We sell small screw and belt axes to builders of assembly and test machines. More and more of those axes stand upright, and when the power goes the load drops. I want our own two-phase stepper motor with a holding brake and an encoder built in, driven from the customer's controller. Plan on 5,000 a year, at a works cost under €120.

It bolts to our axes on the NEMA 23 face: flange 56.4 mm square, four 5.0 holes on a 47.14 square, pilot 38.1 x 1.6, plain round shaft of 6.35 standing out 20.6. The fitter puts in four M4 cap screws from the motor's side with a straight driver. Apart from the plugs and any label, nothing may stick out past the flange's square. Keep it under 155 mm long behind the face and under 1.3 kg, because it often rides on another axis. The shaft sees 52 N sideways at its tip and 10 N of pull along it.

The controllers give 48 V and 5 A a phase and expect 1.8° steps. We need 0.8 N m of holding torque and 2,700 rpm at the top. The brake must hold the same 0.8 N m with no power, open on 24 V plus or minus 10 %, and let the shaft rock no more than half a degree. The encoder gives 500 lines and an index, on 5 V, as RS422. Cables exist already: phases and brake on a male 9-pin D-sub, encoder on a male 8-pin A-coded M12, both pointing up from the same side. The halls run from 0 to 40 °C with some dust and splashes, so make the housing IP54 with the plugs on. The shaft end sits inside the axis's coupling housing.

The designer's answer:

Three load cases matter. Powered, the motor must hold 0.8 N m. Unpowered, the brake must hold the same with no help. All the while the shaft's tip takes 52 N across and 10 N outward. The flange's square and 155 mm of length bound everything.

**Torque inside a 56 mm square**

First question: does the stator get a tube round it? The slots reach an octagon 25.4 from the axis and the stack's side stands at 28.0, so the yoke is 2.6 thick there. A 2 mm tube inside the flange's square would leave 0.8. So the lamination edges are the outside wall, painted, which also saves a part. The mounting screws need a path, so every section has its long corners cut back in round grooves. The groove's root is 3.9 from the hole's centre, and an M4 head needs 3.5.

I use eight poles of six teeth and a rotor of two 50-tooth cups half a tooth pitch apart, with a 2.5 mm magnet ring between them: 200 steps a turn. With both phases on, each must give 0.8/√2 = 0.57 N m. Four coils x 26 turns x 2.5 A x 50 teeth = 13,000, so each pole needs a flux swing of 0.57/13,000 = 0.044 mWb. Over a pole neck of 5.8 x 25 mm that is 0.3 T, which is reasonable with a thin air gap. I estimate 0.85 N m at a gap of 0.075. A second rotor section would allow a lazier gap, but adds about 30 mm and takes the body from 138 to 168.

That gap decides how the bells are located. Screws of 3 mm in 3.4 holes would let them shift 0.2, more than the gap. Instead each bell has four turned ribs of 34.98 in the stator's ground 35.00 bore: 0.01 of shift. The rotor's teeth are ground after bonding. Its cups sit on two keys 90° apart, which is 12.5 teeth, so the half-pitch offset needs no setting.

The wire is 0.6 copper. A coil is about 2.6 m long, so 0.0175 x 2.6/0.283 = 0.16 ohm, and two series pairs in parallel give the same for a phase. At 5 A in both phases that is 8 W. A ring board on the rear insulator joins the sixteen coil tails, so nobody splices wires by hand.

**A shaft that must not float**

Two 608 bearings sit 43.3 apart. The tip load acts 26.3 ahead of the front one, which therefore carries 52 x 69.6/43.3 = 84 N, little beside a static rating of about 1,370. At the 6.35 shoulder the bending stress is 52 x 21.8/25 = 45 MPa before the notch effect. The sharp corner can triple that to 135, and cold-drawn 303 stainless endures about 240 in rotating bending.

End float would change the brake's and encoder's gaps, so the rear bearing is fixed between a shoulder and a snap ring. The front one floats on a wave washer, shimmed for 100 ±15 N. The closed brake pulls the shaft forward with 65 N and the axis adds 10: 75 against at least 85.

**Holding without power or play**

A spring-applied brake with a lined disc is the usual answer. Its disc must slide on a splined hub, and 0.05 mm of play at a radius of 4 is 0.7°, over the half degree allowed. I choose a permanent-magnet brake, whose steel armature hangs on three leaf springs. The leaves carry torque without play and also draw the armature back.

The pole faces give a mean radius of 13.6. With bare steel at a friction of only 0.2, 0.8 N m needs 0.8/(0.2 x 0.0136) = 294 N, plus the leaves' 65: 359 N. I estimate 390 N from a 38 x 32 x 1.5 neodymium ring, and 360 hot. Over two faces of about 150 mm² that means 1.8 T, near the steel's limit. The poles narrow to these faces, as the same flux pulls harder through less area, and both are ground flush after plating.

The winding cancels the magnet: 24 V/72 ohm x 960 turns = 320 ampere-turns, against 305 needed. At 21.6 V and 115 °C it makes 210, and the pull left is about (1 − 210/305)² x 390 = 38 N. At 26.4 V and −10 °C it overshoots to 399, and by the same sum 37 N comes back; I allow 50. Both lie under the leaves' 65. A shim sets the 0.2 gap.

**An encoder beside a magnet**

A magnetic encoder on the shaft's end would be shorter and cheaper. But the brake's pole faces lie only some 20 mm from there, and their stray field changes each time the brake switches. A 500-line etched disc and an optical module don't notice. The module gives each signal on a single wire, and RS422 wants pairs. So a small board on its pins carries a 26C31 line driver, which has four channels for the three signals, and the driver's capacitor. Both lie under the cap's roof.

**Sections, castings and screws**

The rest of the body is a front bell, rear bell, brake housing and end cover. Milled from solid, the cover alone would turn a 100 cm³ block into about 35 cm³. At 5,000 sets a year and this cost aim, die casting wins, with machining only at seats, joint faces and holes. Pockets stay as cast, so they carry 1.5 to 3° of draft. Zinc would cast well too, but housing and cover make some 70 cm³, and 3.9 g/cm³ more adds 270 g to an estimated 1,150 g: over the limit. So aluminium A380.

One set of long screws could clamp all five sections, but then opening the cover would loosen the joints that hold the air gap. I use three sets: M3 x 50 through front bell and stack into the rear bell, M3 x 40 for the brake housing, M3 x 35 for the cover. The motor can be tested before the brake goes on, and the brake before the encoder. The two rear joints have O-rings, squeezed from 1.5 to 1.2, and a dowel each, so they close one way only. The stack's joints get liquid sealant.

**Wiring and order**

The D-sub sits over the rear bell, where the coil ends need room anyway. Its six leads are soldered on the bench. Four go to a latching plug on the ring board, and two through a sleeve to the brake. Their slack lies where nothing turns. Eight encoder wires loop behind the encoder's cap, long enough to plug in with the cover off.

Assembly starts from the rear bell: bearing, snap ring and D-sub, then stator, rotor and front bell. The brake body follows, then shim, key and armature hub, the housing, the encoder and the cover. Service from behind reaches encoder and brake. The rotor is magnetised in place, so drawing it out is factory work.

**Check against the brief**

- Mounting face, shaft, plugs, flange square, screw access: met. Flange 56.4, holes 5.0 on 47.14, pilot 38.1 x 1.6, shaft 6.35 x 20.6; both plugs point up, no section passes 56.4, and the grooves give 3.9 for the head's 3.5.
- Length 155: met, 138, and about 3 more with the larger brake.
- Mass 1.3 kg: 1.15 estimated, and 1.24 with half more on the brake's 160 g and a slightly longer housing; weigh the first one.
- Holding torque 0.8 N m: 0.85 estimated; to be tested.
- 2,700 rpm: to be tested. The phases run at 50 x 45 = 2,250 Hz, and at an estimated 0.5 mH, 5 A would take 35 V before any back-EMF, so torque falls there. How much is left must be worked out, and the buyer asked what the axes need.
- Shaft loads: met, 135 MPa against 240 at the shoulder and 75 N against 85 along the axis.
- Brake 0.8 N m: missed. Hot, the estimate is 0.80, with no margin, and a load hangs on it. Before release the whole brake, and the bearing preload with it, must grow for 1.2 N m hot, the usual half more. Torque goes with the cube of size, so 38 across becomes 43.5, which fits the housing's bore of 48 once the screws and plug at the brake's rim are moved. Their new places have to be worked out, with the magnet, winding, leaves and preload for that size, and the larger brake must then be tested. The model still has the brake of 38, with the preload, screws and plug that go with it.
- Brake on 24 V ±10 %: not shown. The leaves' pull falls evenly from 65 N to nothing over the 0.2 stroke, but some of the magnet's leftover pull remains there, so the armature stops short and may rub. The larger brake's leaves must be preset to pull at the open stop too; their force and stress have to be worked out, then tested at both voltages.
- Rock of half a degree: to be tested. The key's 0.02 of play at a radius of 3.4 is 0.34°, before the set screw clamps it, and the leaves' rivets must fill their 2.1 holes.
- Steps of 1.8°; encoder with 500 lines and index, on 5 V: met, by 360/200, the disc's 500 slits and index slit, and a 5 V module.
- RS422: to be tested. The line driver puts about 3 V across a pair's 100 ohm in the controller, where RS422 asks for 2. That is 30 mA a pair, and three pairs with the module's 60 mA take 150 of the 200 mA planned on 5 V.
- IP54: to be tested. The shaft has only its bearing's shields and relies on the coupling housing. The D-sub is a plain one: unless the buyer confirms that the existing cable's hood seals it, a sealed type must replace it.
- 0 to 40 °C: to be tested. Phases and brake make 16 W together; the optical module stops at 100 °C, the brake's plug at 105 and the phase plug, which sits by the coils, at 115.
- €120: not costed. The bare stack, as-cast pockets and stock bearings serve it, but quotes for 5,000 a year must be added up before release.

One more thin margin: a microstep's crest is 7.1 A, and the D-sub's contacts are rated 7.5. An axis can stand on that crest for hours, so the contacts' temperature must be measured there with the motor hot.

design.py (build123d, millimetres) builds the pieces and their assembly, and ends with product, the parts list, where each made piece names the folder of its shop programs. Its other words: bodies: what moves as one, the first standing still; joins: how the copies of a body hold; joints: a tree, each at 0 in the pose drawn; after: joints that move first; flexible: thin and springy; stops: copies that meet at the end of a range; springs: their two ends; cables: drawn only; order: each copy with the way it comes from, and how far; show: about six seconds of the product at work; stands: false if it is held, hung or bolted down; mounted: what a wall, door or bench holds; in_place: wound, tied or threaded where it sits; carries: the load of its use; yearly: how many are made in a year; spec: the ratings, loads, sizes and flows of such a product; drives: what moves each axis; tools: tool points with their payload. Part 1 of 3:

FILE: design.py
"""Two-phase hybrid stepper motor, 56 mm frame, with holding brake and optical encoder.

Pieces on the axis are built along z, which points to the rear, with y up. A depth is a distance behind the mounting face.
"""

from math import ceil, cos, dist, hypot, radians, sin, sqrt, tan

from build123d import *


# Body: five sections of one outline
FRAME = 56.4
GROOVE_WALL, GROOVE_R, EDGE_R = 19.2, 5.5, 2  # the corner grooves clear the mounting screws
FRONT_L, STACK_L, REAR_L, HOUSING_L, COVER_L = 11.5, 32, 28, 35, 31.5
AXIS_HEIGHT = FRAME / 2
REAR_AT = FRONT_L + STACK_L
HOUSING_AT = REAR_AT + REAR_L
COVER_AT = HOUSING_AT + HOUSING_L
BODY_L = COVER_AT + COVER_L
QUARTERS = (0, 90, 180, 270)

# Die castings
STOCK = 0.6  # on faces that are machined
SIDE_DRAFT, FLANGE_DRAFT = 0.6, 1  # the outside walls lean by this
CORE_DRAFT, SHORT_DRAFT = 1.5, 3
WALL, CAST_R = 3, 1
LEAD_IN = 0.3

# Mouldings
MOULD_DRAFT, MOULD_R, MOULD_PLAY = 1, 0.4, 0.2

# Mounting face: NEMA 23
FLANGE_T, FLANGE_CHAMFER = 5, 0.4
MOUNT_PITCH, MOUNT_D = 47.14, 5
PILOT_D, PILOT_L = 38.1, 1.6
SHAFT_HOLE_D = 11
OUTPUT_D, OUTPUT_L = 6.35, 20.6

# Screws through the body
TIE_OUT, TIE_ASIDE, NOTCH_W, NOTCH_DEPTH = 25, 15.8, 7.4, 2.6
TIE_SCREW_L, TIE_THREAD = 50, 10.5
LOBE_OUT, LOBE_ASIDE = 24, 15  # the housing's screws lie in the side walls, the cover's in top and bottom
HOUSING_SCREW_L, HOUSING_THREAD, REAR_SCREW_L, REAR_THREAD = 40, 9.5, 35, 8
DOWEL_D, DOWEL_L, DOWEL_IN = 2, 8, 5  # one dowel in each rear joint lets it close one way only
HOUSING_DOWEL, COVER_DOWEL = (14, -25), (11, -25.5)  # the first stands in a lobe of the rear bell, outside its pocket
DOWEL_DRILL_D, DOWEL_SLIP_D, DOWEL_SLIP_L = 1.85, 2.1, 4
HEAD_BORE_D, HEAD_BORE_DEPTH = 6, 3.3
PITCH = {2: 0.4, 2.5: 0.45, 3: 0.5, 12: 1}
CLEARANCE = {2: 2.4, 2.5: 2.9, 3: 3.4}
DRILL_PAST, DRILL_ANGLE = 2, 140

# Stator: eight poles of six teeth hold about 0.85 N m with 5 A in both phases
# Stator and cups are stacked to height, not to count: gauged under pressure, each takes a sheet more or less until it is within half a sheet.
SHEET, SHEET_INSET = 0.5, 0.2
STATOR_SHEETS = round(STACK_L / SHEET)
POLES, POLE_TEETH, POLE_W = 8, 6, 5.8
BORE_D, SHOE_R, YOKE_R, YOKE_CORNER_R = 35, 19.1, 25.4, 3
SLOT_MOUTH, SLOT_CORNER_R, SHEET_HOLE_D = 1.85, 0.5, 3.4  # the mouth is three wires wide and passes a needle of 1.4
TOOTH_GAP_D, STATOR_GAP_R = 1.3, 17.55

# Insulators and coils, class B: 26 turns of 0.6 wire a pole, in two parallel pairs of 2.5 A, give 0.16 ohm a phase
LINER, LINER_PLAY, LINER_L, LINER_DRAFT, LINER_MOUTH = 1.1, 0.05, 15.5, 0.5, 2.2
CHEEK_H, INNER_CHEEK, SADDLE_CORE, SADDLE_CORE_H = 5.5, (18.9, 20.15), (2.8, 4.2), 2.2
REST_H, REST_SHAPE, REST_ANGLE = 7.6, (1, 2.4, 0.3), -13  # the stator's board lies on eight rests, clear of the end turns
SADDLE_R = POLE_W / 2 + LINER_PLAY + LINER
WIRE_D, ENAMELLED_D, WIRE_PITCH, FIRST_LANE = 0.6, 0.63, 0.64, 20.1
LAYERS = (6, 5, 5, 5, 5)  # turns in each layer, wound outward and inward alternately
TAIL_L, TAIL_OUT, TAIL_RISE, TAIL_BEND_R = 10, 23.6, 6.4, 1  # the start is led over the end turns to the board's rim

# Stator board: it joins the sixteen tails and carries the phases' socket, a Molex Nano-Fit 2 x 2
RING_BOARD_R, RING_BOARD_T, RING_BOARD_TONGUE, TAIL_HOLE_D = 25.1, 1.6, 15, 0.8
RING_BOARD_AT = REAR_AT + REST_H
PHASE_X, PHASE_Y, PHASE_PITCH, PHASE_HOLE_D, PHASE_PEG_D = -10.3, -18.2, 2.5, 1.2, 1.7
PHASE_SOCKET_X, PHASE_PEG_X, PHASE_MOUTH_X, PHASE_PLUG_X = 4.42, 9.68, 12.88, 20  # from its first pins
PHASE_SOCKET_W, PHASE_NOSE_L, PHASE_CRIMP_L = 5.94, 6.5, 2

# Rotor: two cups of 50 teeth, half a pitch apart, give 200 steps a turn; each end clears its bell by 1
ROTOR_TEETH, AIR_GAP, CUP_SHEETS = 50, 0.075, 25
TOOTH_PITCH = 360 / ROTOR_TEETH
ROTOR_D = BORE_D - 2 * AIR_GAP
ROTOR_GAP_R, ROTOR_BORE_D = 17.2, 10
STACKING_R, STACKING_D = 11, 2.5  # holes for the pins that line up the sheets
CUP_TURNS = (90, 0)  # the cups go on from opposite ends, each on its own key; the keys stand twelve and a half teeth apart
MAGNET_D, MAGNET_BORE_D, MAGNET_T = 31, 12.2, 2.5
CUP_L = CUP_SHEETS * SHEET
ROTOR_L = 2 * CUP_L + MAGNET_T
ROTOR_AT = FRONT_L + (STACK_L - ROTOR_L) / 2
CUPS_AT = (ROTOR_AT, ROTOR_AT + CUP_L + MAGNET_T)

# Bearings, 608: the rear one is fixed, the front one floats on a wave washer. Up to 0.8 of shims, chosen in steps of 0.1, suit the stack, for 100 N +-15 of preload:
# more than the brake's leaves and the axial load pull together, so that the shaft stays on its rear shoulder
BEARING_BORE, BEARING_D, BEARING_W, INNER_RING_D = 8, 22, 7, 12.5
BALL_D, BALL_TRACK_R = 4, 7.5
FRONT_SEAT_AT, SHIM_T, SHIMS, WAVE_H = 0.6, 0.2, 2, 1.2
WASHER_D, WASHER_BORE, WAVE_T, WAVE_FREE = 21.7, 16, 0.45, 1.6
FRONT_BEARING_AT = FRONT_SEAT_AT + SHIMS * SHIM_T + WAVE_H
REAR_SEAT_Z = 2  # the bearing's front face, in the rear bell
RING_T, RING_GROOVE_D, RING_GROOVE_W = 1, 23, 1.1  # DIN 472, 22 x 1

# Bells: each centres in the stator's bore
CENTRE_D, CENTRE_L, CENTRE_RELIEF = BORE_D - 0.02, 1.2, 0.25
POCKET_R, POCKET_DRAFT, FRONT_FLOOR = 26, 3, 3.4  # the pockets stay as cast, about 0.4 clear of the insulators and the stator's board
HUB_D, RIB_W, BOSS_W = 27.4, 4, 7
REAR_HOLE_D, WELL_D = 16.6, 44

# Spigots of the two rear joints, each with an O-ring
SPIGOT_D, SPIGOT_PLAY, SPIGOT_L = 50, 0.05, 4.5
SEAL_Z, SEAL_GROOVE_W, SEAL_GROOVE_D = 1.3, 2, 47.6
SEAL_BORE, SEAL_CORD = 47.5, 1.5
MOUTH_LEAD, MOUTH_CHAMFER = 0.7, 0.4
HOUSING_BORE_L, COVER_BORE_L, HOUSING_HOLE_D = 8, 5, 16
COVER_EDGE_R = 0.8

# Permanent-magnet brake. The magnet pulls with 390 N (360 hot) and the leaves with 65, at a mean radius of 13.6.
# The faces are bare, degreased and run in; at a friction of only 0.2 they hold 0.89 N m, and 0.8 hot.
# 305 ampere-turns cancel the pull, and the winding gives 320 at 24 V and 20 C.
# 40 N of pull are left at 21.6 V and 115 C, and 50 N at 26.4 V and -10 C: the leaves free the armature at both ends
BRAKE_AT = HOUSING_AT + SPIGOT_L
PLATE_W, PLATE_T, PLATE_CORNER_R, BRAKE_SCREW_R, BRAKE_SCREW_D, BRAKE_SCREW_L = 38, 3, 5.5, 21.5, 2.5, 8
BRAKE_D, OUTER_BORE_D, OUTER_L, OUTER_FLOOR = 38, 33.4, 14, 2.5
INNER_D, INNER_BORE_D, INNER_PRESS, BYPASS_GAP = 21, 9, 0.04, 2  # the bypass gap sets the ampere-turns that cancel the magnet
OUTER_CHAMFER, INNER_RECESS_D, INNER_RECESS = 0.9, 15, 0.5  # both poles narrow to their faces, which gathers the flux far out
BRAKE_PILOT_D, BRAKE_PILOT_L = 23, 2
BRAKE_MAGNET_BORE, BRAKE_MAGNET_T, MAGNET_PILOT_L, MAGNET_PLAY = 32, 1.5, 0.7, 0.1
POLE_SCREW_R, POLE_SCREW_D, POLE_SCREW_L, POLE_SCREW_HEAD_D, POLE_SINK_D = 14.2, 2, 6, 4.5, 5.2  # ISO 10642's largest head, 4.7, lies 0.25 deep
BOBBIN_L, BOBBIN_BORE_D, BOBBIN_WALL, BOBBIN_FRONT, BOBBIN_DRAFT, WINDING_D = 9.9, 21.3, 0.9, 1.4, 1, 32.6
LUG_W, LUG_END, LUG_SLOT_W = 4.4, 22.8, 5  # the bobbin's lug slides down an open slot in the outer pole and carries the socket
WIRE_WAY_W, WIRE_WAY_DEPTH, PIN_SLOT = 2.4, 0.4, (2.2, 1)  # both ends of the winding run in a groove to the socket's pins
BRAKE_PINS_Y, BRAKE_PIN_PITCH, BRAKE_PIN_L = 20.55, 1.25, 2.3  # Molex PicoBlade, 2 ways
BRAKE_SOCKET, BRAKE_SOCKET_OFFSET, BRAKE_SOCKET_H, BRAKE_PLUG_H = (4.25, 3.2), 0.45, 4.2, 5.7
LEAD_HOLE_D, LEAD_HOLE_Y, SLEEVE_D, SLEEVE_BORE, SLEEVE_L = 6.2, 19.3, 6.3, 5.5, 4  # the brake's plug passes through the sleeve
ARMATURE_T, ARMATURE_BORE_D, BRAKE_GAP = 2.9, 13, 0.2
BRAKE_SHIM_D, BRAKE_SHIM_T = 12, 0.3  # between the shaft's shoulder and the hub; chosen in steps of 0.05, it sets the gap within 0.03
LEAVES, LEAF_T, LEAF_W, LEAF_RAMP = 3, 0.5, 6, 7
RIVET_D, RIVET_R, RIVET_HOLE_D, RIVET_ROOM_D = 2, 13.6, 2.1, 4.2
LEAF_SPAN = 2 * RIVET_R * sin(radians(180 / LEAVES / 2))
BRAKE_FLANGE_D, BRAKE_NOSE_D, BRAKE_HUB_D, BRAKE_HUB_L = 34, 16, 15, 6.7
BRAKE_SET_D, BRAKE_SET_L, BRAKE_SET_Z = 2.5, 3, 4.3
OUTER_AT = BRAKE_AT + PLATE_T + BRAKE_MAGNET_T
BOBBIN_AT = OUTER_AT + OUTER_FLOOR
ARMATURE_AT = OUTER_AT + OUTER_L  # without current the armature lies on the poles
BRAKE_HUB_AT = ARMATURE_AT + ARMATURE_T + LEAF_T + BRAKE_GAP
BRAKE_SHIM_AT = BRAKE_HUB_AT - LEAF_T - BRAKE_SHIM_T

# Encoder: heights count from the rear face of the brake housing
ENCODER_R, ENCODER_TOP, BASE_T, BASE_PILOT_L, BASE_HOLE_D = 21, 15, 1.8, 1.2, 13
BASE_SCREW_X, MODULE_SCREW_X, MODULE_SCREW_Y = 14, 8.7, -13.6
POST_X, POST_Y, POST_D, POST_HOLE_D, POST_HOLE_L = 14.2, 6.6, 4.6, 1.8, 8.5
LIP_H, LIP_T, LIP_END_Y = 1.5, 1.2, -9
MODULE_W, MODULE_IN, MODULE_OUT, MODULE_H, MODULE_EAR_T = 13, 8.5, 17.2, 8, 3
NEST_PLAY, NEST_END_Y = 0.06, -11  # the module slides in over the disc's rim, between two guides and against a stop
MODULE_PIN_Y, MODULE_PIN_PITCH, MODULE_PINS, MODULE_HOLE_D = -16.2, 2.54, 5, 1
WHEEL_Z, WHEEL_L, WHEEL_D, WHEEL_FLANGE_D, WHEEL_FLANGE_T, WHEEL_SET_Z = 4.5, 5.7, 11, 15, 1.2, 3.7
DISC_D, DISC_T, TRACK_R, LINES = 25.4, 0.05, 11, 500  # the foil is thinner than its slits are wide
BOARD_Z, BOARD_T, BOARD_INSET, BOARD_HOLE_D = 11, 1.2, 1.9, 2.7
ACCESS_W = 4.6  # the module's screws pass through notches in the board
SOCKET_Y, SOCKET_W, SOCKET_T, SOCKET_H, SOCKET_PITCH, PLUG_TOP = -4, 13.25, 4.25, 4.05, 1.25, 7.3  # JST GH, 8 ways
CHIP_Y, CAPACITOR_X = 6, 7  # the line driver and its capacitor lie between the posts, under the cap's roof
CAP_WALL, CAP_H, CAP_WINDOW, CAP_SCREW_L = 1.3, 14, (15, 7), 13
CAP_Z = BASE_T + 0.3  # the rim stays clear of the base, so that the screws clamp the board

# Shaft, of cold-drawn bar: seats by diameter and the depth at which each ends
SHOULDER_AT, COLLAR_D, COLLAR_L, ROTOR_PRESS, JOURNAL_PRESS = 1.2, 12, 2.2, 0.03, 0.005  # k5 journals
NECK_D, BRAKE_SEAT_D, WHEEL_SEAT_D, SLIP, FLAT = 7.6, 6, 4, 0.02, 0.5
SHAFT_SEATS = (
    (OUTPUT_D - 0.005, SHOULDER_AT),
    (BEARING_BORE + JOURNAL_PRESS, FRONT_BEARING_AT + BEARING_W),
    (ROTOR_BORE_D + ROTOR_PRESS, CUPS_AT[1] - COLLAR_L),
    (COLLAR_D, CUPS_AT[1]),  # inside the magnet, and shorter than it is thick
    (ROTOR_BORE_D + ROTOR_PRESS, REAR_AT + REAR_SEAT_Z),
    (BEARING_BORE + JOURNAL_PRESS, REAR_AT + REAR_SEAT_Z + BEARING_W + 1),
    (NECK_D, BRAKE_SHIM_AT),
    (BRAKE_SEAT_D - SLIP, COVER_AT + WHEEL_Z),
    (WHEEL_SEAT_D - SLIP, COVER_AT + WHEEL_Z + WHEEL_L),
)
COLLAR, NECK = 3, 6  # their places among the seats; these two are not ground
FLAT_L, UNDERCUT_W, UNDERCUT_DEPTH = 3.6, 1, 0.2
CENTRE_HOLE_D = 1.8
FLAT_AT = COVER_AT + WHEEL_Z + WHEEL_SET_Z
# Parallel keys, DIN 6885 A: width, length, and the keyway's floor in the shaft and roof in the hub, from the axis
CUP_KEY, BRAKE_KEY = (3, 8, 3.2, 6.4), (2, 6, 1.8, 4)
KEYS = [(CUP_KEY, depth + CUP_L / 2, turn) for depth, turn in zip(CUPS_AT, CUP_TURNS)] + [(BRAKE_KEY, BRAKE_HUB_AT + 3.5, 0)]

# Power plug: D-sub DE-9, male
DSUB_AT, DSUB_SEAT = 62.2, 27.6  # a flat seat is milled in the drafted wall
PAD_L, PAD_W, PAD_T, PAD_R, PAD_SQUEEZE = 35.5, 17.2, 1, 1, 0.15
DSUB_L, DSUB_W, DSUB_T, DSUB_H, POST_PITCH = 30.8, 12.5, 0.8, 6.2, 25
DSUB_PIN_PITCH, DSUB_ROWS, DSUB_BACK, DSUB_CUP = 2.77, 2.84, 4.2, 3
DSUB_BACK_SHAPE = (19.3, 10.7, 3.2)  # shell size E, IEC 60807-3: 0.25 more at most
PAD_HOLE_D, PAD_WINDOW = 2.8, (19.6, 11, 3.3)  # the pad fits closely round the posts' studs and takes the largest shell
OPENING_L, OPENING_W, OPENING_R = 20.5, 11.4, 3  # the panel cut-out for shell size E
HEX_AF, HEX_H, HEX_STUD_L = 4.75, 5.5, 6
DSUB_Y = DSUB_SEAT + PAD_T - PAD_SQUEEZE

# Encoder plug: M12 x 1, A-coded, eight pins (IEC 61076-2-101)
M12_AT, M12_SEAT, M12_D, M12_H = 124.8, 27.6, 12, 14.6  # the collar stands on a spot face in the drafted wall
M12_COLLAR_D, M12_COLLAR_AF, M12_COLLAR_H = 18, 17, 3
M12_SPOT_D, M12_STUD_L, M12_CUP, M12_PIN_R, M12_KEY = 18.6, 5.5, 2.5, 2.75, 225

# Warning label, without its print
LABEL_AT, LABEL_Y, LABEL_SIDE, LABEL_T = 122.4, 1.3, 18, 0.1


def polar(radius, angle):
    return radius * cos(radians(angle)), radius * sin(radians(angle))


def turned(x, y, angle):
    return x * cos(radians(angle)) - y * sin(radians(angle)), x * sin(radians(angle)) + y * cos(radians(angle))


def lean(height, angle):
    return height * tan(radians(angle))


MOUNT_HOLES = [turned(MOUNT_PITCH / 2, MOUNT_PITCH / 2, a) for a in QUARTERS]
TIE_HOLES = [turned(TIE_OUT, TIE_ASIDE, a) for a in QUARTERS]
HOUSING_HOLES = [(i * LOBE_OUT, j * LOBE_ASIDE) for i, j in ((1, 1), (-1, 1), (-1, -1), (1, -1))]
REAR_HOLES = [turned(*hole, 90) for hole in HOUSING_HOLES]
BRAKE_HOLES = [polar(BRAKE_SCREW_R, 45 + a) for a in QUARTERS]
POLE_HOLES = [polar(POLE_SCREW_R, a) for a in (30, 150, 270)]
POLE_ANGLES = [k * 360 / POLES for k in range(POLES)]
SLOT_ANGLES = [a + 180 / POLES for a in POLE_ANGLES]
STATOR_GAPS = [polar(STATOR_GAP_R, a + (k - POLE_TEETH / 2) * TOOTH_PITCH) for a in POLE_ANGLES for k in range(1, POLE_TEETH)]
ROTOR_GAPS = [polar(ROTOR_GAP_R, k * TOOTH_PITCH) for k in range(ROTOR_TEETH)]
STACKING_HOLES = [(0, STACKING_R), (0, -STACKING_R)]  # 25 teeth apart, so that the teeth line up whichever way a sheet lies
LEAF_ANGLES = [k * 360 / LEAVES for k in range(LEAVES)]
ARMATURE_RIVETS = [polar(RIVET_R, a - 90 / LEAVES) for a in LEAF_ANGLES]
HUB_RIVETS = [polar(RIVET_R, a + 90 / LEAVES) for a in LEAF_ANGLES]
# The socket's ways 1 to 4, as (column, row): the upper row's pins stand further back
PHASE_WAYS = [(side * PHASE_PITCH / 2, row) for row in (1, 0) for side in (1, -1)]
PHASE_PINS = [((1 - row) * PHASE_PITCH, y) for y, row in PHASE_WAYS]
PHASE_PEGS = [(PHASE_PEG_X, side * PHASE_PITCH / 2) for side in (1, -1)]
PHASE_CONTACTS = [(y, PHASE_SOCKET_W / 2 + (row - 0.5) * PHASE_PITCH) for y, row in PHASE_WAYS]
BASE_HOLES = [(i * BASE_SCREW_X, 0) for i in (1, -1)]
MODULE_HOLES = [(i * MODULE_SCREW_X, MODULE_SCREW_Y) for i in (1, -1)]
POSTS = [(i * POST_X, POST_Y) for i in (1, -1)]
MODULE_PIN_PLACES = [((k - MODULE_PINS // 2) * MODULE_PIN_PITCH, MODULE_PIN_Y) for k in range(MODULE_PINS)]
DSUB_PINS = [((k - 2) * DSUB_PIN_PITCH, DSUB_ROWS / 2) for k in range(5)] + [((k - 1.5) * DSUB_PIN_PITCH, -DSUB_ROWS / 2) for k in range(4)]
M12_PINS = [polar(M12_PIN_R, M12_KEY + a) for a in (-33, 33, 85, 135, 180, -135, -85)] + [(0, 0)]  # a male plug counts anticlockwise
# The plug's ways follow the M12's pins from side to side, so that no wires cross.
PLUG_WAYS = sorted(range(len(M12_PINS)), key=lambda pin: M12_PINS[pin][0])


def section(points):
    """A half section through the axis, from (radius, z) corners."""
    return Face(Wire.make_polygon([(r, 0, z) for r, z in points]))


def drafted(sketch, start, end, angle):
    """The sketch at height start, narrowing by the draft angle toward end."""
    neutral = Plane((0, 0, start), z_dir=(0, 0, end - start))
    prisms = [Solid.extrude(Pos(Z=start) * face, (0, 0, end - start)) for face in sketch.faces()]
    return [prism.draft([f for f in prism.faces() if abs(f.normal_at().Z) < 0.5], neutral, angle) for prism in prisms]


def rounded(corners, radius):
    """The straights and arcs along the corners."""
    points, edges = [Vector(corner) for corner in corners], []
    start = points[0]
    for before, corner, after in zip(points, points[1:], points[2:]):
        coming, going = (corner - before).normalized(), (after - corner).normalized()
        back = lean(radius, coming.get_angle(going) / 2)
        if (corner - coming * back - start).dot(coming) < 1e-3:
            raise ValueError(f"no room for the bend at {corner}")
        edges += [Edge.make_line(start, corner - coming * back), Edge.make_tangent_arc(corner - coming * back, coming, corner + going * back)]
        start = corner + going * back
    return [*edges, Edge.make_line(start, points[-1])]


def rims(part, z):
    """The edges that lie level at height z."""
    return [e for e in part.edges() if all(abs((e @ t).Z - z) < 1e-4 for t in (0, 0.5, 1))]


def bore(d, depth, chamfer=LEAD_IN):
    """The room of a hole that enters at z = 0 and runs along +z, with its lead-in."""
    return Solid.revolve(section([(0, 0), (d / 2 + chamfer, 0), (d / 2, chamfer), (d / 2, depth), (0, depth)]), 360, Axis.Z)


def tapped(d, thread):
    """The room of a blind tapped hole, with the drill's run-on and point."""
    core, end = (d - PITCH[d]) / 2, thread + DRILL_PAST
    corners = [(0, 0), (d / 2 + LEAD_IN, 0), (d / 2, LEAD_IN), (d / 2, thread), (core, thread), (core, end), (0, end + lean(core, 90 - DRILL_ANGLE / 2))]
    return Solid.revolve(section(corners), 360, Axis.Z)


def dowel_seat():
    """The room of a dowel's reamed hole; the dowel stops on the drilled run-on."""
    r, core, end = DOWEL_D / 2, DOWEL_DRILL_D / 2, DOWEL_IN + DRILL_PAST / 2
    corners = [(0, 0), (r + LEAD_IN, 0), (r, LEAD_IN), (r, DOWEL_IN), (core, DOWEL_IN), (core, end), (0, end + lean(core, 90 - DRILL_ANGLE / 2))]
    return Solid.revolve(section(corners), 360, Axis.Z)


def dowel_hole():
    """The room of the drilled hole that slips over a dowel."""
    r = DOWEL_SLIP_D / 2
    return Solid.revolve(section([(0, 0), (r + LEAD_IN, 0), (r, LEAD_IN), (r, DOWEL_SLIP_L), (0, DOWEL_SLIP_L + lean(r, 90 - DRILL_ANGLE / 2))]), 360, Axis.Z)


def keyed_bore(d, key):
    """A hub's bore with its keyway toward +x."""
    width, _, _, roof = key
    with BuildSketch() as sketch:
        Circle(d / 2)
        Rectangle(roof, width + SLIP, align=(Align.MIN, Align.CENTER))
    return sketch.sketch


def forward(z):
    """Turns a feature round at height z, to face the front."""
    return Pos(Z=z) * Rot(Y=180)


def inward(x, y, z, angle=90):
    """A plane whose z points at the axis from the side at that angle (90: from above)."""
    return Plane((x, y, z), x_dir=(0, 0, 1), z_dir=(*polar(-1, angle), 0))


def outline(inset=0.0):
    """The body's cross section: a square with four rounded corner grooves."""
    with BuildSketch() as sketch:
        Rectangle(FRAME - 2 * inset, FRAME - 2 * inset)
        with GridLocations(2 * (GROOVE_WALL - inset) + FRAME, 2 * (GROOVE_WALL - inset) + FRAME, 2, 2):
            RectangleRounded(FRAME, FRAME, GROOVE_R + inset, mode=Mode.SUBTRACT)
        fillet([v for v in sketch.vertices() if max(abs(v.X), abs(v.Y)) > FRAME / 2 - inset - 0.01], EDGE_R - inset)
    return sketch.sketch


def octagon(apothem, corner_r):
    with BuildSketch() as sketch:
        RegularPolygon(apothem, POLES, major_radius=False, rotation=180 / POLES)
        fillet(sketch.vertices(), corner_r)
    return sketch.sketch


def slot(inset=0.0, corner_r=SLOT_CORNER_R):
    """The winding slot between the first two poles."""
    with BuildSketch() as sketch:
        add(octagon(YOKE_R - inset, YOKE_CORNER_R - inset))
        Circle(SHOE_R + inset, mode=Mode.SUBTRACT)
        tip = polar((POLE_W / 2 + inset) / sin(radians(180 / POLES)), SLOT_ANGLES[0])
        with Locations(tip):
            Polygon((0, 0), (FRAME, 0), polar(FRAME, POLE_ANGLES[1]), align=None, mode=Mode.INTERSECT)
        fillet([v for v in sketch.vertices() if hypot(v.X, v.Y) < (YOKE_R - inset) / cos(radians(15))], corner_r)
    return sketch.sketch


def spigot(z):
    """The contour of a spigot on the joint face at z, from its root to its end, with the O-ring's groove."""
    r, groove, end = (SPIGOT_D - SPIGOT_PLAY) / 2, z + SEAL_Z, z + SPIGOT_L
    return [(r, z), (r, groove), (SEAL_GROOVE_D / 2, groove), (SEAL_GROOVE_D / 2, groove + SEAL_GROOVE_W), (r, groove + SEAL_GROOVE_W), (r, end - LEAD_IN), (r - LEAD_IN, end)]


def mouth(depth):
    """The contour of the bore that takes a spigot, from its bottom to the joint face, with a 30 degree lead-in for the O-ring."""
    return [(0, depth), (SPIGOT_D / 2, depth), (SPIGOT_D / 2, MOUTH_LEAD), (SPIGOT_D / 2 + MOUTH_CHAMFER, 0)]


def centring(face, way):
    """The turned contour of a bell's centring ribs, from the joint face to the mouth of the bearing seat; way points into the stator."""
    r, root, top = CENTRE_D / 2, face - way * CENTRE_RELIEF, face + way * CENTRE_L
    return [(FRAME, face), (SHOE_R, face), (SHOE_R, root), (r, root), (r, top - way * LEAD_IN), (r - LEAD_IN, top), (BEARING_D / 2 + LEAD_IN, top), (BEARING_D / 2, top - way * LEAD_IN)]


# Housing


def notches():
    """The rooms of the tie screws' heads, open to the flange's edge."""
    with BuildSketch() as sketch:
        with PolarLocations(0, len(TIE_HOLES)):
            with Locations((TIE_OUT + NOTCH_W / 2, TIE_ASIDE)):
                SlotCenterToCenter(NOTCH_W, NOTCH_W + lean(NOTCH_DEPTH, SHORT_DRAFT))
    return [room.fillet(CAST_R / 2, rims(room, NOTCH_DEPTH)) for room in drafted(sketch.sketch, -STOCK, NOTCH_DEPTH, SHORT_DRAFT)]


def ribbed_hub(floor, top):
    """A bearing hub; its four ribs centre in the stator and leave room between them for the wires."""
    run = lean(abs(floor - top), CORE_DRAFT)
    with BuildSketch() as hub:
        for angle in (45, -45):
            Rectangle(FRAME, RIB_W + 2 * run, rotation=angle)
        Circle(CENTRE_D / 2 + STOCK + run, mode=Mode.INTERSECT)
        Circle(HUB_D / 2 + run)
        fillet(hub.vertices(), CAST_R / 2 + run)
    return drafted(hub.sketch, floor, top, CORE_DRAFT)


def front_bell_skin():
    with BuildPart() as skin:
        with BuildSketch(mode=Mode.PRIVATE) as flange:
            RectangleRounded(FRAME, FRAME, EDGE_R)
        add(drafted(flange.sketch, -STOCK, FLANGE_T, FLANGE_DRAFT))
        add(drafted(outline(), -STOCK, FRONT_L + STOCK, FLANGE_DRAFT))
    return skin.part


def cast_front_bell():
    top, floor = FRONT_L + CENTRE_L + STOCK, FRONT_SEAT_AT + STOCK
    seat = BEARING_D / 2 - STOCK / 2
    with BuildPart() as bell:
        add(front_bell_skin())
        # Room for the coils' ends
        add(drafted(octagon(POCKET_R, YOKE_CORNER_R), FRONT_L + STOCK, FRONT_FLOOR, POCKET_DRAFT), mode=Mode.SUBTRACT)
        fillet(rims(bell.part, FRONT_FLOOR), CAST_R)
        add(ribbed_hub(FRONT_FLOOR, top))
        fillet([e for e in rims(bell.part, FRONT_FLOOR) if hypot(e.center().X, e.center().Y) < SHOE_R], CAST_R / 2)
        # Pilot
        nose = -PILOT_L - STOCK
        revolve(section([(0, -STOCK), (PILOT_D / 2 + STOCK, -STOCK), (PILOT_D / 2 + STOCK - lean(PILOT_L, SHORT_DRAFT), nose), (0, nose)]), Axis.Z)
        # Cored bearing seat
        revolve(section([(0, top), (seat, top), (seat - lean(top - floor, SHORT_DRAFT), floor), (0, floor)]), Axis.Z, mode=Mode.SUBTRACT)
        fillet(rims(bell.part, floor), CAST_R / 2)
        add(notches(), mode=Mode.SUBTRACT)
    return bell.part


def make_front_bell():
    hole, pilot = SHAFT_HOLE_D / 2, PILOT_D / 2
    with BuildPart() as bell:
        add(cast_front_bell())
        # Turned: pilot, mounting face, joint face, centring ribs and bearing seat
        front = [(hole, FRONT_SEAT_AT), (hole, LEAD_IN - PILOT_L), (hole + LEAD_IN, -PILOT_L), (pilot - LEAD_IN, -PILOT_L), (pilot, LEAD_IN - PILOT_L), (pilot, 0), (FRAME, 0)]
        revolve(section([*front, *centring(FRONT_L, 1), (BEARING_D / 2, FRONT_SEAT_AT)]), Axis.Z, mode=Mode.INTERSECT)
        # Chamfer round the mounting face
        with BuildSketch(mode=Mode.PRIVATE) as edge:
            RectangleRounded(FRAME + 2 * FLANGE_CHAMFER, FRAME + 2 * FLANGE_CHAMFER, EDGE_R + FLANGE_CHAMFER)
        with BuildPart(mode=Mode.SUBTRACT):
            extrude(edge.sketch, 2 * FLANGE_CHAMFER)
            add(drafted(edge.sketch, 2 * FLANGE_CHAMFER, 0, 45), mode=Mode.SUBTRACT)
        with Locations(MOUNT_HOLES):
            add(bore(MOUNT_D, FLANGE_T), mode=Mode.SUBTRACT)
        with Locations([(x, y, NOTCH_DEPTH) for x, y in TIE_HOLES]):
            add(bore(CLEARANCE[3], FRONT_L), mode=Mode.SUBTRACT)
    return bell.part


def cast_rear_bell():
    top, end = -CENTRE_L - STOCK, REAR_L + SPIGOT_L + STOCK
    floor, well_floor, shoulder = REAR_L - WALL, REAR_L + SPIGOT_L - WALL, REAR_SEAT_Z + BEARING_W - STOCK
    with BuildPart() as bell:
        add(drafted(outline(), -STOCK, REAR_L + STOCK, SIDE_DRAFT))
        r = SPIGOT_D / 2 + STOCK
        revolve(section([(0, REAR_L), (r, REAR_L), (r - lean(end - REAR_L, SHORT_DRAFT), end), (0, end)]), Axis.Z)
        fillet([e for e in rims(bell.part, REAR_L + STOCK) if e.is_closed], CAST_R / 2)
        # Room for the coils' ends and the wiring
        add(drafted(octagon(POCKET_R, YOKE_CORNER_R), -STOCK, floor, POCKET_DRAFT), mode=Mode.SUBTRACT)
        fillet(rims(bell.part, floor), CAST_R)
        # Four wells under the spigot; the bars between them take the brake's screws
        with BuildSketch(mode=Mode.PRIVATE) as wells:
            Circle(WELL_D / 2)
            Circle(HUB_D / 2 + WALL / 2, mode=Mode.SUBTRACT)
            for angle in (45, -45):
                Rectangle(FRAME, BOSS_W, rotation=angle, mode=Mode.SUBTRACT)
            fillet(wells.vertices(), 2 * CAST_R)
        add(drafted(wells.sketch, floor, well_floor, SHORT_DRAFT), mode=Mode.SUBTRACT)
        fillet(rims(bell.part, well_floor), CAST_R)
        add(ribbed_hub(floor, top))
        # Cored bearing seat, shaft hole and brake's pilot
        seat, hole, pilot, ledge = BEARING_D / 2 - STOCK / 2, REAR_HOLE_D / 2, BRAKE_PILOT_D / 2 - STOCK / 2, end - BRAKE_PILOT_L - LEAD_IN
        front = [(0, top), (seat, top), (seat - lean(shoulder - top, CORE_DRAFT), shoulder), (hole, shoulder)]
        rear = [(hole + lean(ledge - shoulder, CORE_DRAFT), ledge), (pilot - lean(end - ledge, SHORT_DRAFT), ledge), (pilot, end), (0, end)]
        revolve(section(front + rear), Axis.Z, mode=Mode.SUBTRACT)
        fillet([max(rims(bell.part, z), key=lambda e: e.length) for z in (shoulder, ledge)], CAST_R / 2)
    return bell.part


def make_rear_bell():
    end, seat, shoulder = REAR_L + SPIGOT_L, BEARING_D / 2, REAR_SEAT_Z + BEARING_W
    groove, pilot, plug = REAR_SEAT_Z - RING_GROOVE_W, BRAKE_PILOT_D / 2, DSUB_AT - REAR_AT
    with BuildPart() as bell:
        add(cast_rear_bell())
        # Turned: joint faces, centring ribs, bearing seat with its groove, spigot, the brake's face and pilot
        front = [*centring(0, -1), (seat, groove), (RING_GROOVE_D / 2, groove), (RING_GROOVE_D / 2, REAR_SEAT_Z), (seat, REAR_SEAT_Z), (seat, shoulder), (0, shoulder)]
        rear = [(0, end - BRAKE_PILOT_L - LEAD_IN), (pilot, end - BRAKE_PILOT_L - LEAD_IN), (pilot, end - LEAD_IN), (pilot + LEAD_IN, end), *spigot(REAR_L)[::-1], (FRAME, REAR_L)]
        revolve(section(front + rear), Axis.Z, mode=Mode.INTERSECT)
        with Locations(TIE_HOLES):
            add(tapped(3, TIE_THREAD), mode=Mode.SUBTRACT)
        with Locations([Pos(x, y) * forward(REAR_L) for x, y in HOUSING_HOLES]):
            add(tapped(3, HOUSING_THREAD), mode=Mode.SUBTRACT)
        with Locations(Pos(*HOUSING_DOWEL) * forward(REAR_L)):
            add(dowel_seat(), mode=Mode.SUBTRACT)
        with Locations([Pos(x, y) * forward(end) for x, y in BRAKE_HOLES]):
            add(bore(BRAKE_SCREW_D, end - REAR_L + WALL + CAST_R), mode=Mode.SUBTRACT)
        with Locations(Pos(Y=LEAD_HOLE_Y) * forward(end)):
            add(bore(LEAD_HOLE_D, SLEEVE_L), mode=Mode.SUBTRACT)
        # Seat, opening and post holes of the D-sub
        with BuildSketch(inward(0, DSUB_SEAT, plug - PAD_W / 2 - LEAD_IN)):
            Rectangle(REAR_L, FRAME, align=(Align.MIN, Align.CENTER))
        extrude(amount=-WALL, mode=Mode.SUBTRACT)
        with BuildSketch(inward(0, DSUB_SEAT, plug)):
            RectangleRounded(OPENING_W, OPENING_L, OPENING_R)
        extrude(amount=DSUB_BACK + CAST_R, mode=Mode.SUBTRACT)
        with Locations([inward(i * POST_PITCH / 2, DSUB_SEAT, plug) for i in (1, -1)]):
            add(bore(3, HEX_STUD_L + CAST_R), mode=Mode.SUBTRACT)
    return bell.part


def cast_brake_housing():
    face, end, floor = HOUSING_L + STOCK, HOUSING_L + SPIGOT_L + STOCK, HOUSING_L - WALL
    r, room, run = SPIGOT_D / 2 + STOCK, SPIGOT_D / 2 - STOCK / 2, lean(SPIGOT_L, SHORT_DRAFT)
    with BuildPart() as housing:
        add(drafted(outline(), face, -STOCK, SIDE_DRAFT))
        revolve(section([(WELL_D / 2 - run, face), (r, face), (r - run, end), (WELL_D / 2, end)]), Axis.Z)
        fillet([e for e in rims(housing.part, face) if e.is_closed], CAST_R / 2)
        revolve(section([(0, -STOCK), (room, -STOCK), (room - lean(floor + STOCK, CORE_DRAFT), floor), (0, floor)]), Axis.Z, mode=Mode.SUBTRACT)
        fillet(rims(housing.part, floor), CAST_R)
        hole = HOUSING_HOLE_D / 2 - STOCK
        revolve(section([(0, floor), (hole, floor), (hole + lean(face - floor, SHORT_DRAFT), face), (0, face)]), Axis.Z, mode=Mode.SUBTRACT)
    return housing.part


def make_brake_housing():
    end, hole, well = HOUSING_L + SPIGOT_L, HOUSING_HOLE_D / 2, WELL_D / 2 + STOCK
    with BuildPart() as housing:
        add(cast_brake_housing())
        # Turned: mouth, joint faces, spigot, the encoder's face and pilot
        rear = [(well, end), (well, HOUSING_L), (hole + LEAD_IN, HOUSING_L), (hole, HOUSING_L - LEAD_IN), (hole, HOUSING_L / 2), (0, HOUSING_L / 2)]
        revolve(section([*mouth(HOUSING_BORE_L), (FRAME, 0), (FRAME, HOUSING_L), *spigot(HOUSING_L), *rear]), Axis.Z, mode=Mode.INTERSECT)
        # Its own screws lie sunk under the cover, whose screws it takes
        with Locations([(x, y, HOUSING_L) for x, y in HOUSING_HOLES]):
            CounterBoreHole(CLEARANCE[3] / 2, HEAD_BORE_D / 2, HEAD_BORE_DEPTH)
        with Locations([Pos(x, y) * forward(HOUSING_L) for x, y in REAR_HOLES]):
            add(tapped(3, REAR_THREAD), mode=Mode.SUBTRACT)
        with Locations(HOUSING_DOWEL):
            add(dowel_hole(), mode=Mode.SUBTRACT)
        with Locations(Pos(*COVER_DOWEL) * forward(HOUSING_L)):
            add(dowel_seat(), mode=Mode.SUBTRACT)
        with Locations([Pos(x, y) * forward(HOUSING_L) for x, y in BASE_HOLES + MODULE_HOLES]):
            add(bore(2, WALL), mode=Mode.SUBTRACT)
    return housing.part


def cast_end_cover():
    floor, room = COVER_L - WALL, SPIGOT_D / 2 - STOCK / 2
    with BuildPart() as cover:
        add(drafted(outline(), -STOCK, COVER_L, SIDE_DRAFT))
        fillet(rims(cover.part, COVER_L), COVER_EDGE_R)
        revolve(section([(0, -STOCK), (room, -STOCK), (room - lean(floor + STOCK, CORE_DRAFT), floor), (0, floor)]), Axis.Z, mode=Mode.SUBTRACT)
        fillet(rims(cover.part, floor), CAST_R)
    return cover.part


def make_end_cover():
    seat = inward(0, M12_SEAT, M12_AT - COVER_AT)
    with BuildPart() as cover:
        add(cast_end_cover())
        revolve(section([*mouth(COVER_BORE_L), (FRAME, 0), (FRAME, -WALL), (0, -WALL)]), Axis.Z, mode=Mode.SUBTRACT)
        with Locations(Pos(Z=COVER_L)):
            with Locations(REAR_HOLES):
                CounterBoreHole(CLEARANCE[3] / 2, HEAD_BORE_D / 2, HEAD_BORE_DEPTH)
        with Locations(COVER_DOWEL):
            add(dowel_hole(), mode=Mode.SUBTRACT)
        # Spot face and M12 x 1 thread of the encoder plug
        with BuildSketch(seat):
            Circle(M12_SPOT_D / 2)
        extrude(amount=-WALL, mode=Mode.SUBTRACT)
        with Locations(seat):
            add(bore(M12_D, M12_STUD_L), mode=Mode.SUBTRACT)
    return cover.part


# Motor


def make_stator_lamination():
    with BuildPart() as sheet:
        with BuildSketch():
            add(outline(SHEET_INSET))
            Circle(BORE_D / 2, mode=Mode.SUBTRACT)
            with PolarLocations(0, POLES):
                add(slot(), mode=Mode.SUBTRACT)
            with PolarLocations((BORE_D / 2 + SHOE_R) / 2, POLES, SLOT_ANGLES[0]):
                Rectangle(2 * SLOT_MOUTH, SLOT_MOUTH, mode=Mode.SUBTRACT)
            with Locations(STATOR_GAPS):
                Circle(TOOTH_GAP_D / 2, mode=Mode.SUBTRACT)
            with Locations(TIE_HOLES):
                Circle(SHEET_HOLE_D / 2, mode=Mode.SUBTRACT)
        extrude(amount=SHEET)
    return sheet.part


def make_insulator():
    """Its saddles lie on the poles' ends at z = 0; the liners reach down into the slots."""
    inner = LINER_PLAY + LINER
    with BuildPart() as liner:
        add(drafted(slot(LINER_PLAY), 0, -LINER_L, LINER_DRAFT))
        add(drafted(slot(inner, MOULD_R / 2), 0, -LINER_L, -LINER_DRAFT), mode=Mode.SUBTRACT)
    with BuildPart() as saddle:
        with BuildSketch(Plane.YZ.offset(SHOE_R + LINER / 4)):
            Circle(SADDLE_R)
            Rectangle(FRAME, FRAME, align=(Align.CENTER, Align.MIN), mode=Mode.INTERSECT)
        extrude(amount=YOKE_R - SHOE_R - 3 * LINER / 4)
        with BuildSketch(mode=Mode.PRIVATE) as core:
            with Locations(((SHOE_R + YOKE_R) / 2, 0)):
                RectangleRounded(*SADDLE_CORE, SLOT_CORNER_R)
        add(drafted(core.sketch, 0, SADDLE_CORE_H, SHORT_DRAFT), mode=Mode.SUBTRACT)
    with BuildPart() as insulator:
        # Outer and inner cheeks keep the coils' ends in place
        with BuildSketch(mode=Mode.PRIVATE) as cheeks:
            add(octagon(YOKE_R - LINER_PLAY, YOKE_CORNER_R - LINER_PLAY))
            add(octagon(YOKE_R - inner, YOKE_CORNER_R - inner), mode=Mode.SUBTRACT)
            Circle(INNER_CHEEK[1])
            Circle(INNER_CHEEK[0], mode=Mode.SUBTRACT)
        add(drafted(cheeks.sketch, 0, CHEEK_H, MOULD_DRAFT))
        with BuildSketch(mode=Mode.PRIVATE) as rests:
            with PolarLocations(sum(INNER_CHEEK) / 2, POLES, REST_ANGLE):
                RectangleRounded(*REST_SHAPE)
        add(drafted(rests.sketch, CHEEK_H, REST_H, MOULD_DRAFT))
        with PolarLocations(0, POLES):
            add(saddle.part)
            add(liner.part)
        # Mouths for the winding needle
        low, mid, high = (LINER_MOUTH / 2 + lean(h, MOULD_DRAFT) for h in (LINER_L, 0, CHEEK_H))
        with BuildSketch(Plane.YZ.offset(BORE_D / 2)):
            Polygon((low, -LINER_L), (mid, 0), (high, CHEEK_H), (-high, CHEEK_H), (-mid, 0), (-low, -LINER_L), align=None)
        way = extrude(amount=SHOE_R + 2 * LINER - BORE_D / 2, dir=(1, 0, 0), mode=Mode.PRIVATE)
        with PolarLocations(0, POLES, SLOT_ANGLES[0]):
            add(way, mode=Mode.SUBTRACT)
    return insulator.part


def coil_passes():
    """Where the wire runs through the two slots beside the pole on +x, in the order of winding."""
    passes, x = [], FIRST_LANE
    for layer, turns in enumerate(LAYERS):
        y, advance = SADDLE_R + (layer + 0.5) * WIRE_PITCH, (-1) ** layer * WIRE_PITCH
        for _ in range(turns):
            passes += [(x, -y), (x + advance, y)]
            x += advance
    return passes


START, *_, FINISH = coil_passes()
TAILS = ((TAIL_OUT, START[1]), FINISH)


def coil_way():
    """The wire's straights and bends about the stack's middle; half turns over the saddles join the passes, and both tails point to the rear."""
    passes, end = coil_passes(), STACK_L / 2
    way = rounded([(*TAILS[0], end + TAIL_L), (*TAILS[0], end + TAIL_RISE), (*START, end + TAIL_RISE), (*START, -end)], TAIL_BEND_R)
    for k, (here, there) in enumerate(zip(passes, passes[1:])):
        z = end if k % 2 else -end
        onward = end + TAIL_L if there == FINISH else -z
        way += [Edge.make_tangent_arc((*here, z), (0, 0, z), (*there, z)), Edge.make_line((*there, z), (*there, onward))]
    return way


def make_coil():
    way = coil_way()
    with BuildPart() as coil:
        with BuildSketch(Plane(origin=way[0] @ 0)):
            Circle(ENAMELLED_D / 2)
        sweep(path=Wire(way))
    return coil.part


def stator_board_outline(inset=0.0):
    """A ring round the rear bell's ribs, with a tongue between two of them for the socket."""
    with BuildSketch() as opening:
        Circle(INNER_CHEEK[0] + inset)
        with Locations((0, -RING_BOARD_TONGUE - inset)):
            Rectangle(FRAME, FRAME, align=(Align.CENTER, Align.MAX), mode=Mode.SUBTRACT)
        fillet(opening.vertices().group_by(Axis.Y)[0], CAST_R + inset)
    return octagon(RING_BOARD_R - inset, YOKE_CORNER_R - inset) - opening.sketch


def make_stator_board():
    with BuildPart() as board:
        with BuildSketch():
            add(stator_board_outline())
            with PolarLocations(0, POLES):
                with Locations(*TAILS):
                    Circle(TAIL_HOLE_D / 2, mode=Mode.SUBTRACT)
            with Locations((PHASE_X, PHASE_Y)):
                with Locations(PHASE_PINS):
                    Circle(PHASE_HOLE_D / 2, mode=Mode.SUBTRACT)
                with Locations(PHASE_PEGS):
                    Circle(PHASE_PEG_D / 2, mode=Mode.SUBTRACT)
        extrude(amount=RING_BOARD_T)
    return board.part


def make_rotor_lamination():
    """Both its faces are alike, so that a cup sits right on its key either way round."""
    with BuildPart() as sheet:
        with BuildSketch():
            Circle(ROTOR_D / 2)
            add(keyed_bore(ROTOR_BORE_D, CUP_KEY), mode=Mode.SUBTRACT)
            with Locations(ROTOR_GAPS):
                Circle(TOOTH_GAP_D / 2, mode=Mode.SUBTRACT)
            with Locations(STACKING_HOLES):
                Circle(STACKING_D / 2, mode=Mode.SUBTRACT)
        extrude(amount=SHEET)
    return sheet.part


def shaft_lead(k):
    """The lead-in of a seat; a small step is all chamfer."""
    before = k - 1 if k <= COLLAR else k + 1
    rise = (SHAFT_SEATS[k][0] - SHAFT_SEATS[before][0]) / 2 if 0 <= before < len(SHAFT_SEATS) else 0
    return rise if 0 < rise < 2 * LEAD_IN else LEAD_IN


def shaft_contour():
    """From the output end to the rear end."""
    corners, start = [], -OUTPUT_L
    for k, (d, end) in enumerate(SHAFT_SEATS):
        r, lead = d / 2, shaft_lead(k)
        corners += [(r - lead, start), (r, start + lead)] if k <= COLLAR else [(r, start)]
        corners += [(r, end - lead), (r - lead, end)] if k >= COLLAR else [(r, end)]
        start = end
    return [corner for corner, before in zip(corners, [(0, 0), *corners]) if dist(corner, before) > 1e-6]


# Where a ground seat meets its shoulder, an undercut takes the wheel's corner: (seat diameter, depth of its front edge)
FRONT_UNDERCUTS = [(d, end - UNDERCUT_W) for d, end in SHAFT_SEATS[1:COLLAR]]
REAR_UNDERCUTS = [(SHAFT_SEATS[k][0], SHAFT_SEATS[k - 1][1]) for k in range(COLLAR + 1, len(SHAFT_SEATS)) if k != NECK]


def key_place(key, depth, turn):
    """The floor of a keyway in the shaft: z points outward, and x along the axis."""
    return inward(*polar(key[2], turn), depth, turn + 180).location


def make_shaft():
    """Its origin lies in the mounting face."""
    end, centre = SHAFT_SEATS[-1][1], CENTRE_HOLE_D / 2
    with BuildPart() as shaft:
        revolve(section([(0, lean(centre, 60) - OUTPUT_L), (centre, -OUTPUT_L), *shaft_contour(), (centre, end), (0, end - lean(centre, 60))]), Axis.Z)
        for d, z in FRONT_UNDERCUTS + REAR_UNDERCUTS:
            root = d / 2 - UNDERCUT_DEPTH
            revolve(section([(root, z), (d, z), (d, z + UNDERCUT_W), (root, z + UNDERCUT_W)]), Axis.Z, mode=Mode.SUBTRACT)
        for key, depth, turn in KEYS:
            with Locations(key_place(key, depth, turn)):
                add(make_key(key), mode=Mode.SUBTRACT)
        # Flat for the code wheel's set screw
        with Locations((0, WHEEL_SEAT_D / 2 - FLAT, FLAT_AT)):
            Box(WHEEL_SEAT_D, WHEEL_SEAT_D, FLAT_L, align=(Align.CENTER, Align.MIN, Align.CENTER), mode=Mode.SUBTRACT)
    return shaft.part

# Brake


def make_back_plate():
    with BuildPart() as plate:
        with BuildSketch():
            RectangleRounded(PLATE_W, PLATE_W, PLATE_CORNER_R)
            with Locations(BRAKE_HOLES):
                Circle(CLEARANCE[BRAKE_SCREW_D] / 2, mode=Mode.SUBTRACT)
        extrude(amount=PLATE_T)
        add(bore(INNER_D, PLATE_T), mode=Mode.SUBTRACT)
        with Locations(POLE_HOLES):
            add(bore(CLEARANCE[POLE_SCREW_D], PLATE_T, (POLE_SINK_D - CLEARANCE[POLE_SCREW_D]) / 2), mode=Mode.SUBTRACT)
    return plate.part


def inner_pole_contour():
    """From the collar's face to the friction face; z = 0 lies on the back plate."""
    collar, seat, r = (BRAKE_PILOT_D - SLIP) / 2, (INNER_D + INNER_PRESS) / 2, (INNER_D - SLIP) / 2
    end = ARMATURE_AT - BRAKE_AT
    return [(collar - LEAD_IN, -BRAKE_PILOT_L), (collar, LEAD_IN - BRAKE_PILOT_L), (collar, 0), (seat, 0), (seat, PLATE_T), (r, PLATE_T + 1), (r, end - LEAD_IN), (r - LEAD_IN, end)]


def make_inner_pole():
    contour, hole, recess = inner_pole_contour(), INNER_BORE_D / 2, INNER_RECESS_D / 2
    back, face = contour[0][1], contour[-1][1]
    with BuildPart() as pole:
        revolve(section([(hole, back), *contour, (recess, face), (recess, face - INNER_RECESS), (hole, face - INNER_RECESS)]), Axis.Z)
    return pole.part


def outer_pole_room():
    """The cup's inside, from its friction face to the bypass gap."""
    r, hole = OUTER_BORE_D / 2, INNER_D / 2 + BYPASS_GAP
    return [(r + OUTER_CHAMFER, OUTER_L), (r, OUTER_L - OUTER_CHAMFER), (r, OUTER_FLOOR), (hole, OUTER_FLOOR), (hole, -MAGNET_PILOT_L)]


def make_outer_pole():
    """A cup on the magnet; the winding turns the flux aside, from its floor to the back plate and the inner pole."""
    pilot, r = BRAKE_MAGNET_BORE / 2 - MAGNET_PLAY, BRAKE_D / 2
    with BuildPart() as pole:
        revolve(section([(pilot, -MAGNET_PILOT_L), (pilot, 0), (r, 0), (r, OUTER_L), *outer_pole_room()]), Axis.Z)
        with BuildSketch(Plane.XY.offset(-MAGNET_PILOT_L)):
            with Locations(POLE_HOLES):
                Circle(POLE_SCREW_D / 2)
        extrude(amount=MAGNET_PILOT_L + OUTER_FLOOR, mode=Mode.SUBTRACT)
        # Slot for the bobbin's lug, open to the rim
        with BuildSketch(Plane.XY.offset(OUTER_FLOOR)):
            Rectangle(LUG_SLOT_W, BRAKE_D, align=(Align.CENTER, Align.MIN))
        extrude(amount=OUTER_L, mode=Mode.SUBTRACT)
    return pole.part


CHANNEL_R = BOBBIN_BORE_D / 2 + BOBBIN_WALL


def channel(out):
    """The bobbin's winding channel, out to that radius."""
    run, back = lean(out - CHANNEL_R, BOBBIN_DRAFT), BOBBIN_L - BOBBIN_WALL
    return [(out, BOBBIN_FRONT - run), (CHANNEL_R, BOBBIN_FRONT), (CHANNEL_R, back), (out, back + run)]


def tapered_strip(width, end):
    """A strip from the axis toward +y, whose sides lean in by the jaws' draft; a negative width at its end leans them out."""
    tip, root = abs(width) / 2, abs(width / 2 + lean(end, BOBBIN_DRAFT / 2))
    return Face(Wire.make_polygon([(root, 0), (tip, end), (-tip, end), (-root, 0)]))


def make_bobbin():
    hole, rim, beyond = BOBBIN_BORE_D / 2, OUTER_BORE_D / 2 - MOULD_PLAY, LUG_END + 1
    mouth_r, (tip, root, *_) = hole + lean(BOBBIN_L / 2, MOULD_DRAFT), channel(beyond)
    with BuildPart() as groove:
        revolve(section([(r, z - WIRE_WAY_DEPTH) for r, z in (root, tip)] + [(beyond, BOBBIN_L / 2), (CHANNEL_R, BOBBIN_L / 2)]), Axis.Z)
        fillet(rims(groove.part, BOBBIN_FRONT - WIRE_WAY_DEPTH), MOULD_R)
        extrude(tapered_strip(-WIRE_WAY_W, beyond), BOBBIN_L, dir=(0, 0, 1), mode=Mode.INTERSECT)
    with BuildPart() as bobbin:
        revolve(section([(mouth_r, 0), (beyond, 0), tip, *channel(rim)[1:], (rim, BOBBIN_L), (mouth_r, BOBBIN_L), (hole, BOBBIN_L / 2)]), Axis.Z)
        fillet(rims(bobbin.part, BOBBIN_FRONT) + rims(bobbin.part, BOBBIN_L - BOBBIN_WALL), MOULD_R)
        # The front cheek with its lug, and the pins' slot
        with BuildSketch():
            Circle(2 * beyond)
            Circle(rim, mode=Mode.SUBTRACT)
            add(tapered_strip(LUG_W, LUG_END), mode=Mode.SUBTRACT)
            with Locations((0, BRAKE_PINS_Y)):
                SlotOverall(*PIN_SLOT)
        extrude(amount=BOBBIN_FRONT, mode=Mode.SUBTRACT)
        add(groove.part, mode=Mode.SUBTRACT)
    return bobbin.part


def make_brake_winding():
    with BuildPart() as winding:
        revolve(section(channel(WINDING_D / 2)), Axis.Z)
        fillet(rims(winding.part, BOBBIN_FRONT) + rims(winding.part, BOBBIN_L - BOBBIN_WALL), MOULD_R)
    return winding.part


def make_armature():
    with BuildPart() as armature:
        with BuildSketch():
            Circle(BRAKE_D / 2)
            Circle(ARMATURE_BORE_D / 2, mode=Mode.SUBTRACT)
            with Locations(ARMATURE_RIVETS):
                Circle(RIVET_HOLE_D / 2, mode=Mode.SUBTRACT)
            with Locations(HUB_RIVETS):
                Circle(RIVET_ROOM_D / 2, mode=Mode.SUBTRACT)
        extrude(amount=ARMATURE_T)
    return armature.part


def make_leaf_spring():
    """As it sits in the closed brake: the armature holds its end at -x down by the brake's gap, with about 22 N at 500 MPa."""
    tip, ramp = (LEAF_SPAN + LEAF_W) / 2, LEAF_RAMP / 2
    underside = [(-tip, 0), (-ramp, 0), (ramp, BRAKE_GAP), (tip, BRAKE_GAP)]
    with BuildPart() as leaf:
        with BuildSketch(Plane.XZ):
            Polygon(*underside, *[(x, z + LEAF_T) for x, z in underside[::-1]], align=None)
        extrude(amount=LEAF_W, both=True)
        with BuildSketch():
            SlotCenterToCenter(LEAF_SPAN, LEAF_W)
            with GridLocations(LEAF_SPAN, 0, 2, 1):
                Circle(RIVET_HOLE_D / 2, mode=Mode.SUBTRACT)
        extrude(amount=LEAF_W, both=True, mode=Mode.INTERSECT)
    return leaf.part


def hub_contour(flange_d, flange_t, d, length):
    """A flanged hub's outside, from its rear end to the flange's front edge."""
    return [(d / 2 - LEAD_IN, length), (d / 2, length - LEAD_IN), (d / 2, flange_t), (flange_d / 2, flange_t), (flange_d / 2, 0)]


BRAKE_HUB_CONTOUR = hub_contour(BRAKE_FLANGE_D, ARMATURE_T, BRAKE_HUB_D, BRAKE_HUB_L)
WHEEL_HUB_CONTOUR = hub_contour(WHEEL_FLANGE_D, WHEEL_FLANGE_T, WHEEL_D, WHEEL_L)


def make_brake_hub():
    """The open armature stops on its nose, which is as high as the leaves are thick."""
    r = BRAKE_SEAT_D / 2
    with BuildPart() as hub:
        nose = [(BRAKE_NOSE_D / 2, 0), (BRAKE_NOSE_D / 2, -LEAF_T), (r + LEAD_IN, -LEAF_T), (r, LEAD_IN - LEAF_T)]
        revolve(section([(r, BRAKE_HUB_L), *BRAKE_HUB_CONTOUR, *nose]), Axis.Z)
        with BuildSketch():
            with Locations(HUB_RIVETS):
                Circle(RIVET_HOLE_D / 2)
            with Locations(ARMATURE_RIVETS):
                Circle(RIVET_ROOM_D / 2)
        extrude(amount=ARMATURE_T, mode=Mode.SUBTRACT)
        # The key carries the torque; the set screw bears on it and takes out its play
        extrude(Pos(Z=-LEAF_T) * keyed_bore(BRAKE_SEAT_D, BRAKE_KEY), LEAF_T + BRAKE_HUB_L, mode=Mode.SUBTRACT)
        with BuildSketch(inward(0, 0, BRAKE_SET_Z, 0)):
            Circle(BRAKE_SET_D / 2)
        extrude(amount=-BRAKE_HUB_D / 2, mode=Mode.SUBTRACT)
    return hub.part


# Encoder


def encoder_outline(inset=0.0):
    """Round, and flat on top to pass under the M12 plug."""
    with BuildSketch() as sketch:
        Circle(ENCODER_R - inset)
        with Locations((0, ENCODER_TOP - inset)):
            Rectangle(FRAME, FRAME, align=(Align.CENTER, Align.MIN), mode=Mode.SUBTRACT)
        fillet(sketch.vertices().group_by(Axis.Y)[-1], 2 * WALL - inset)
    return sketch.sketch
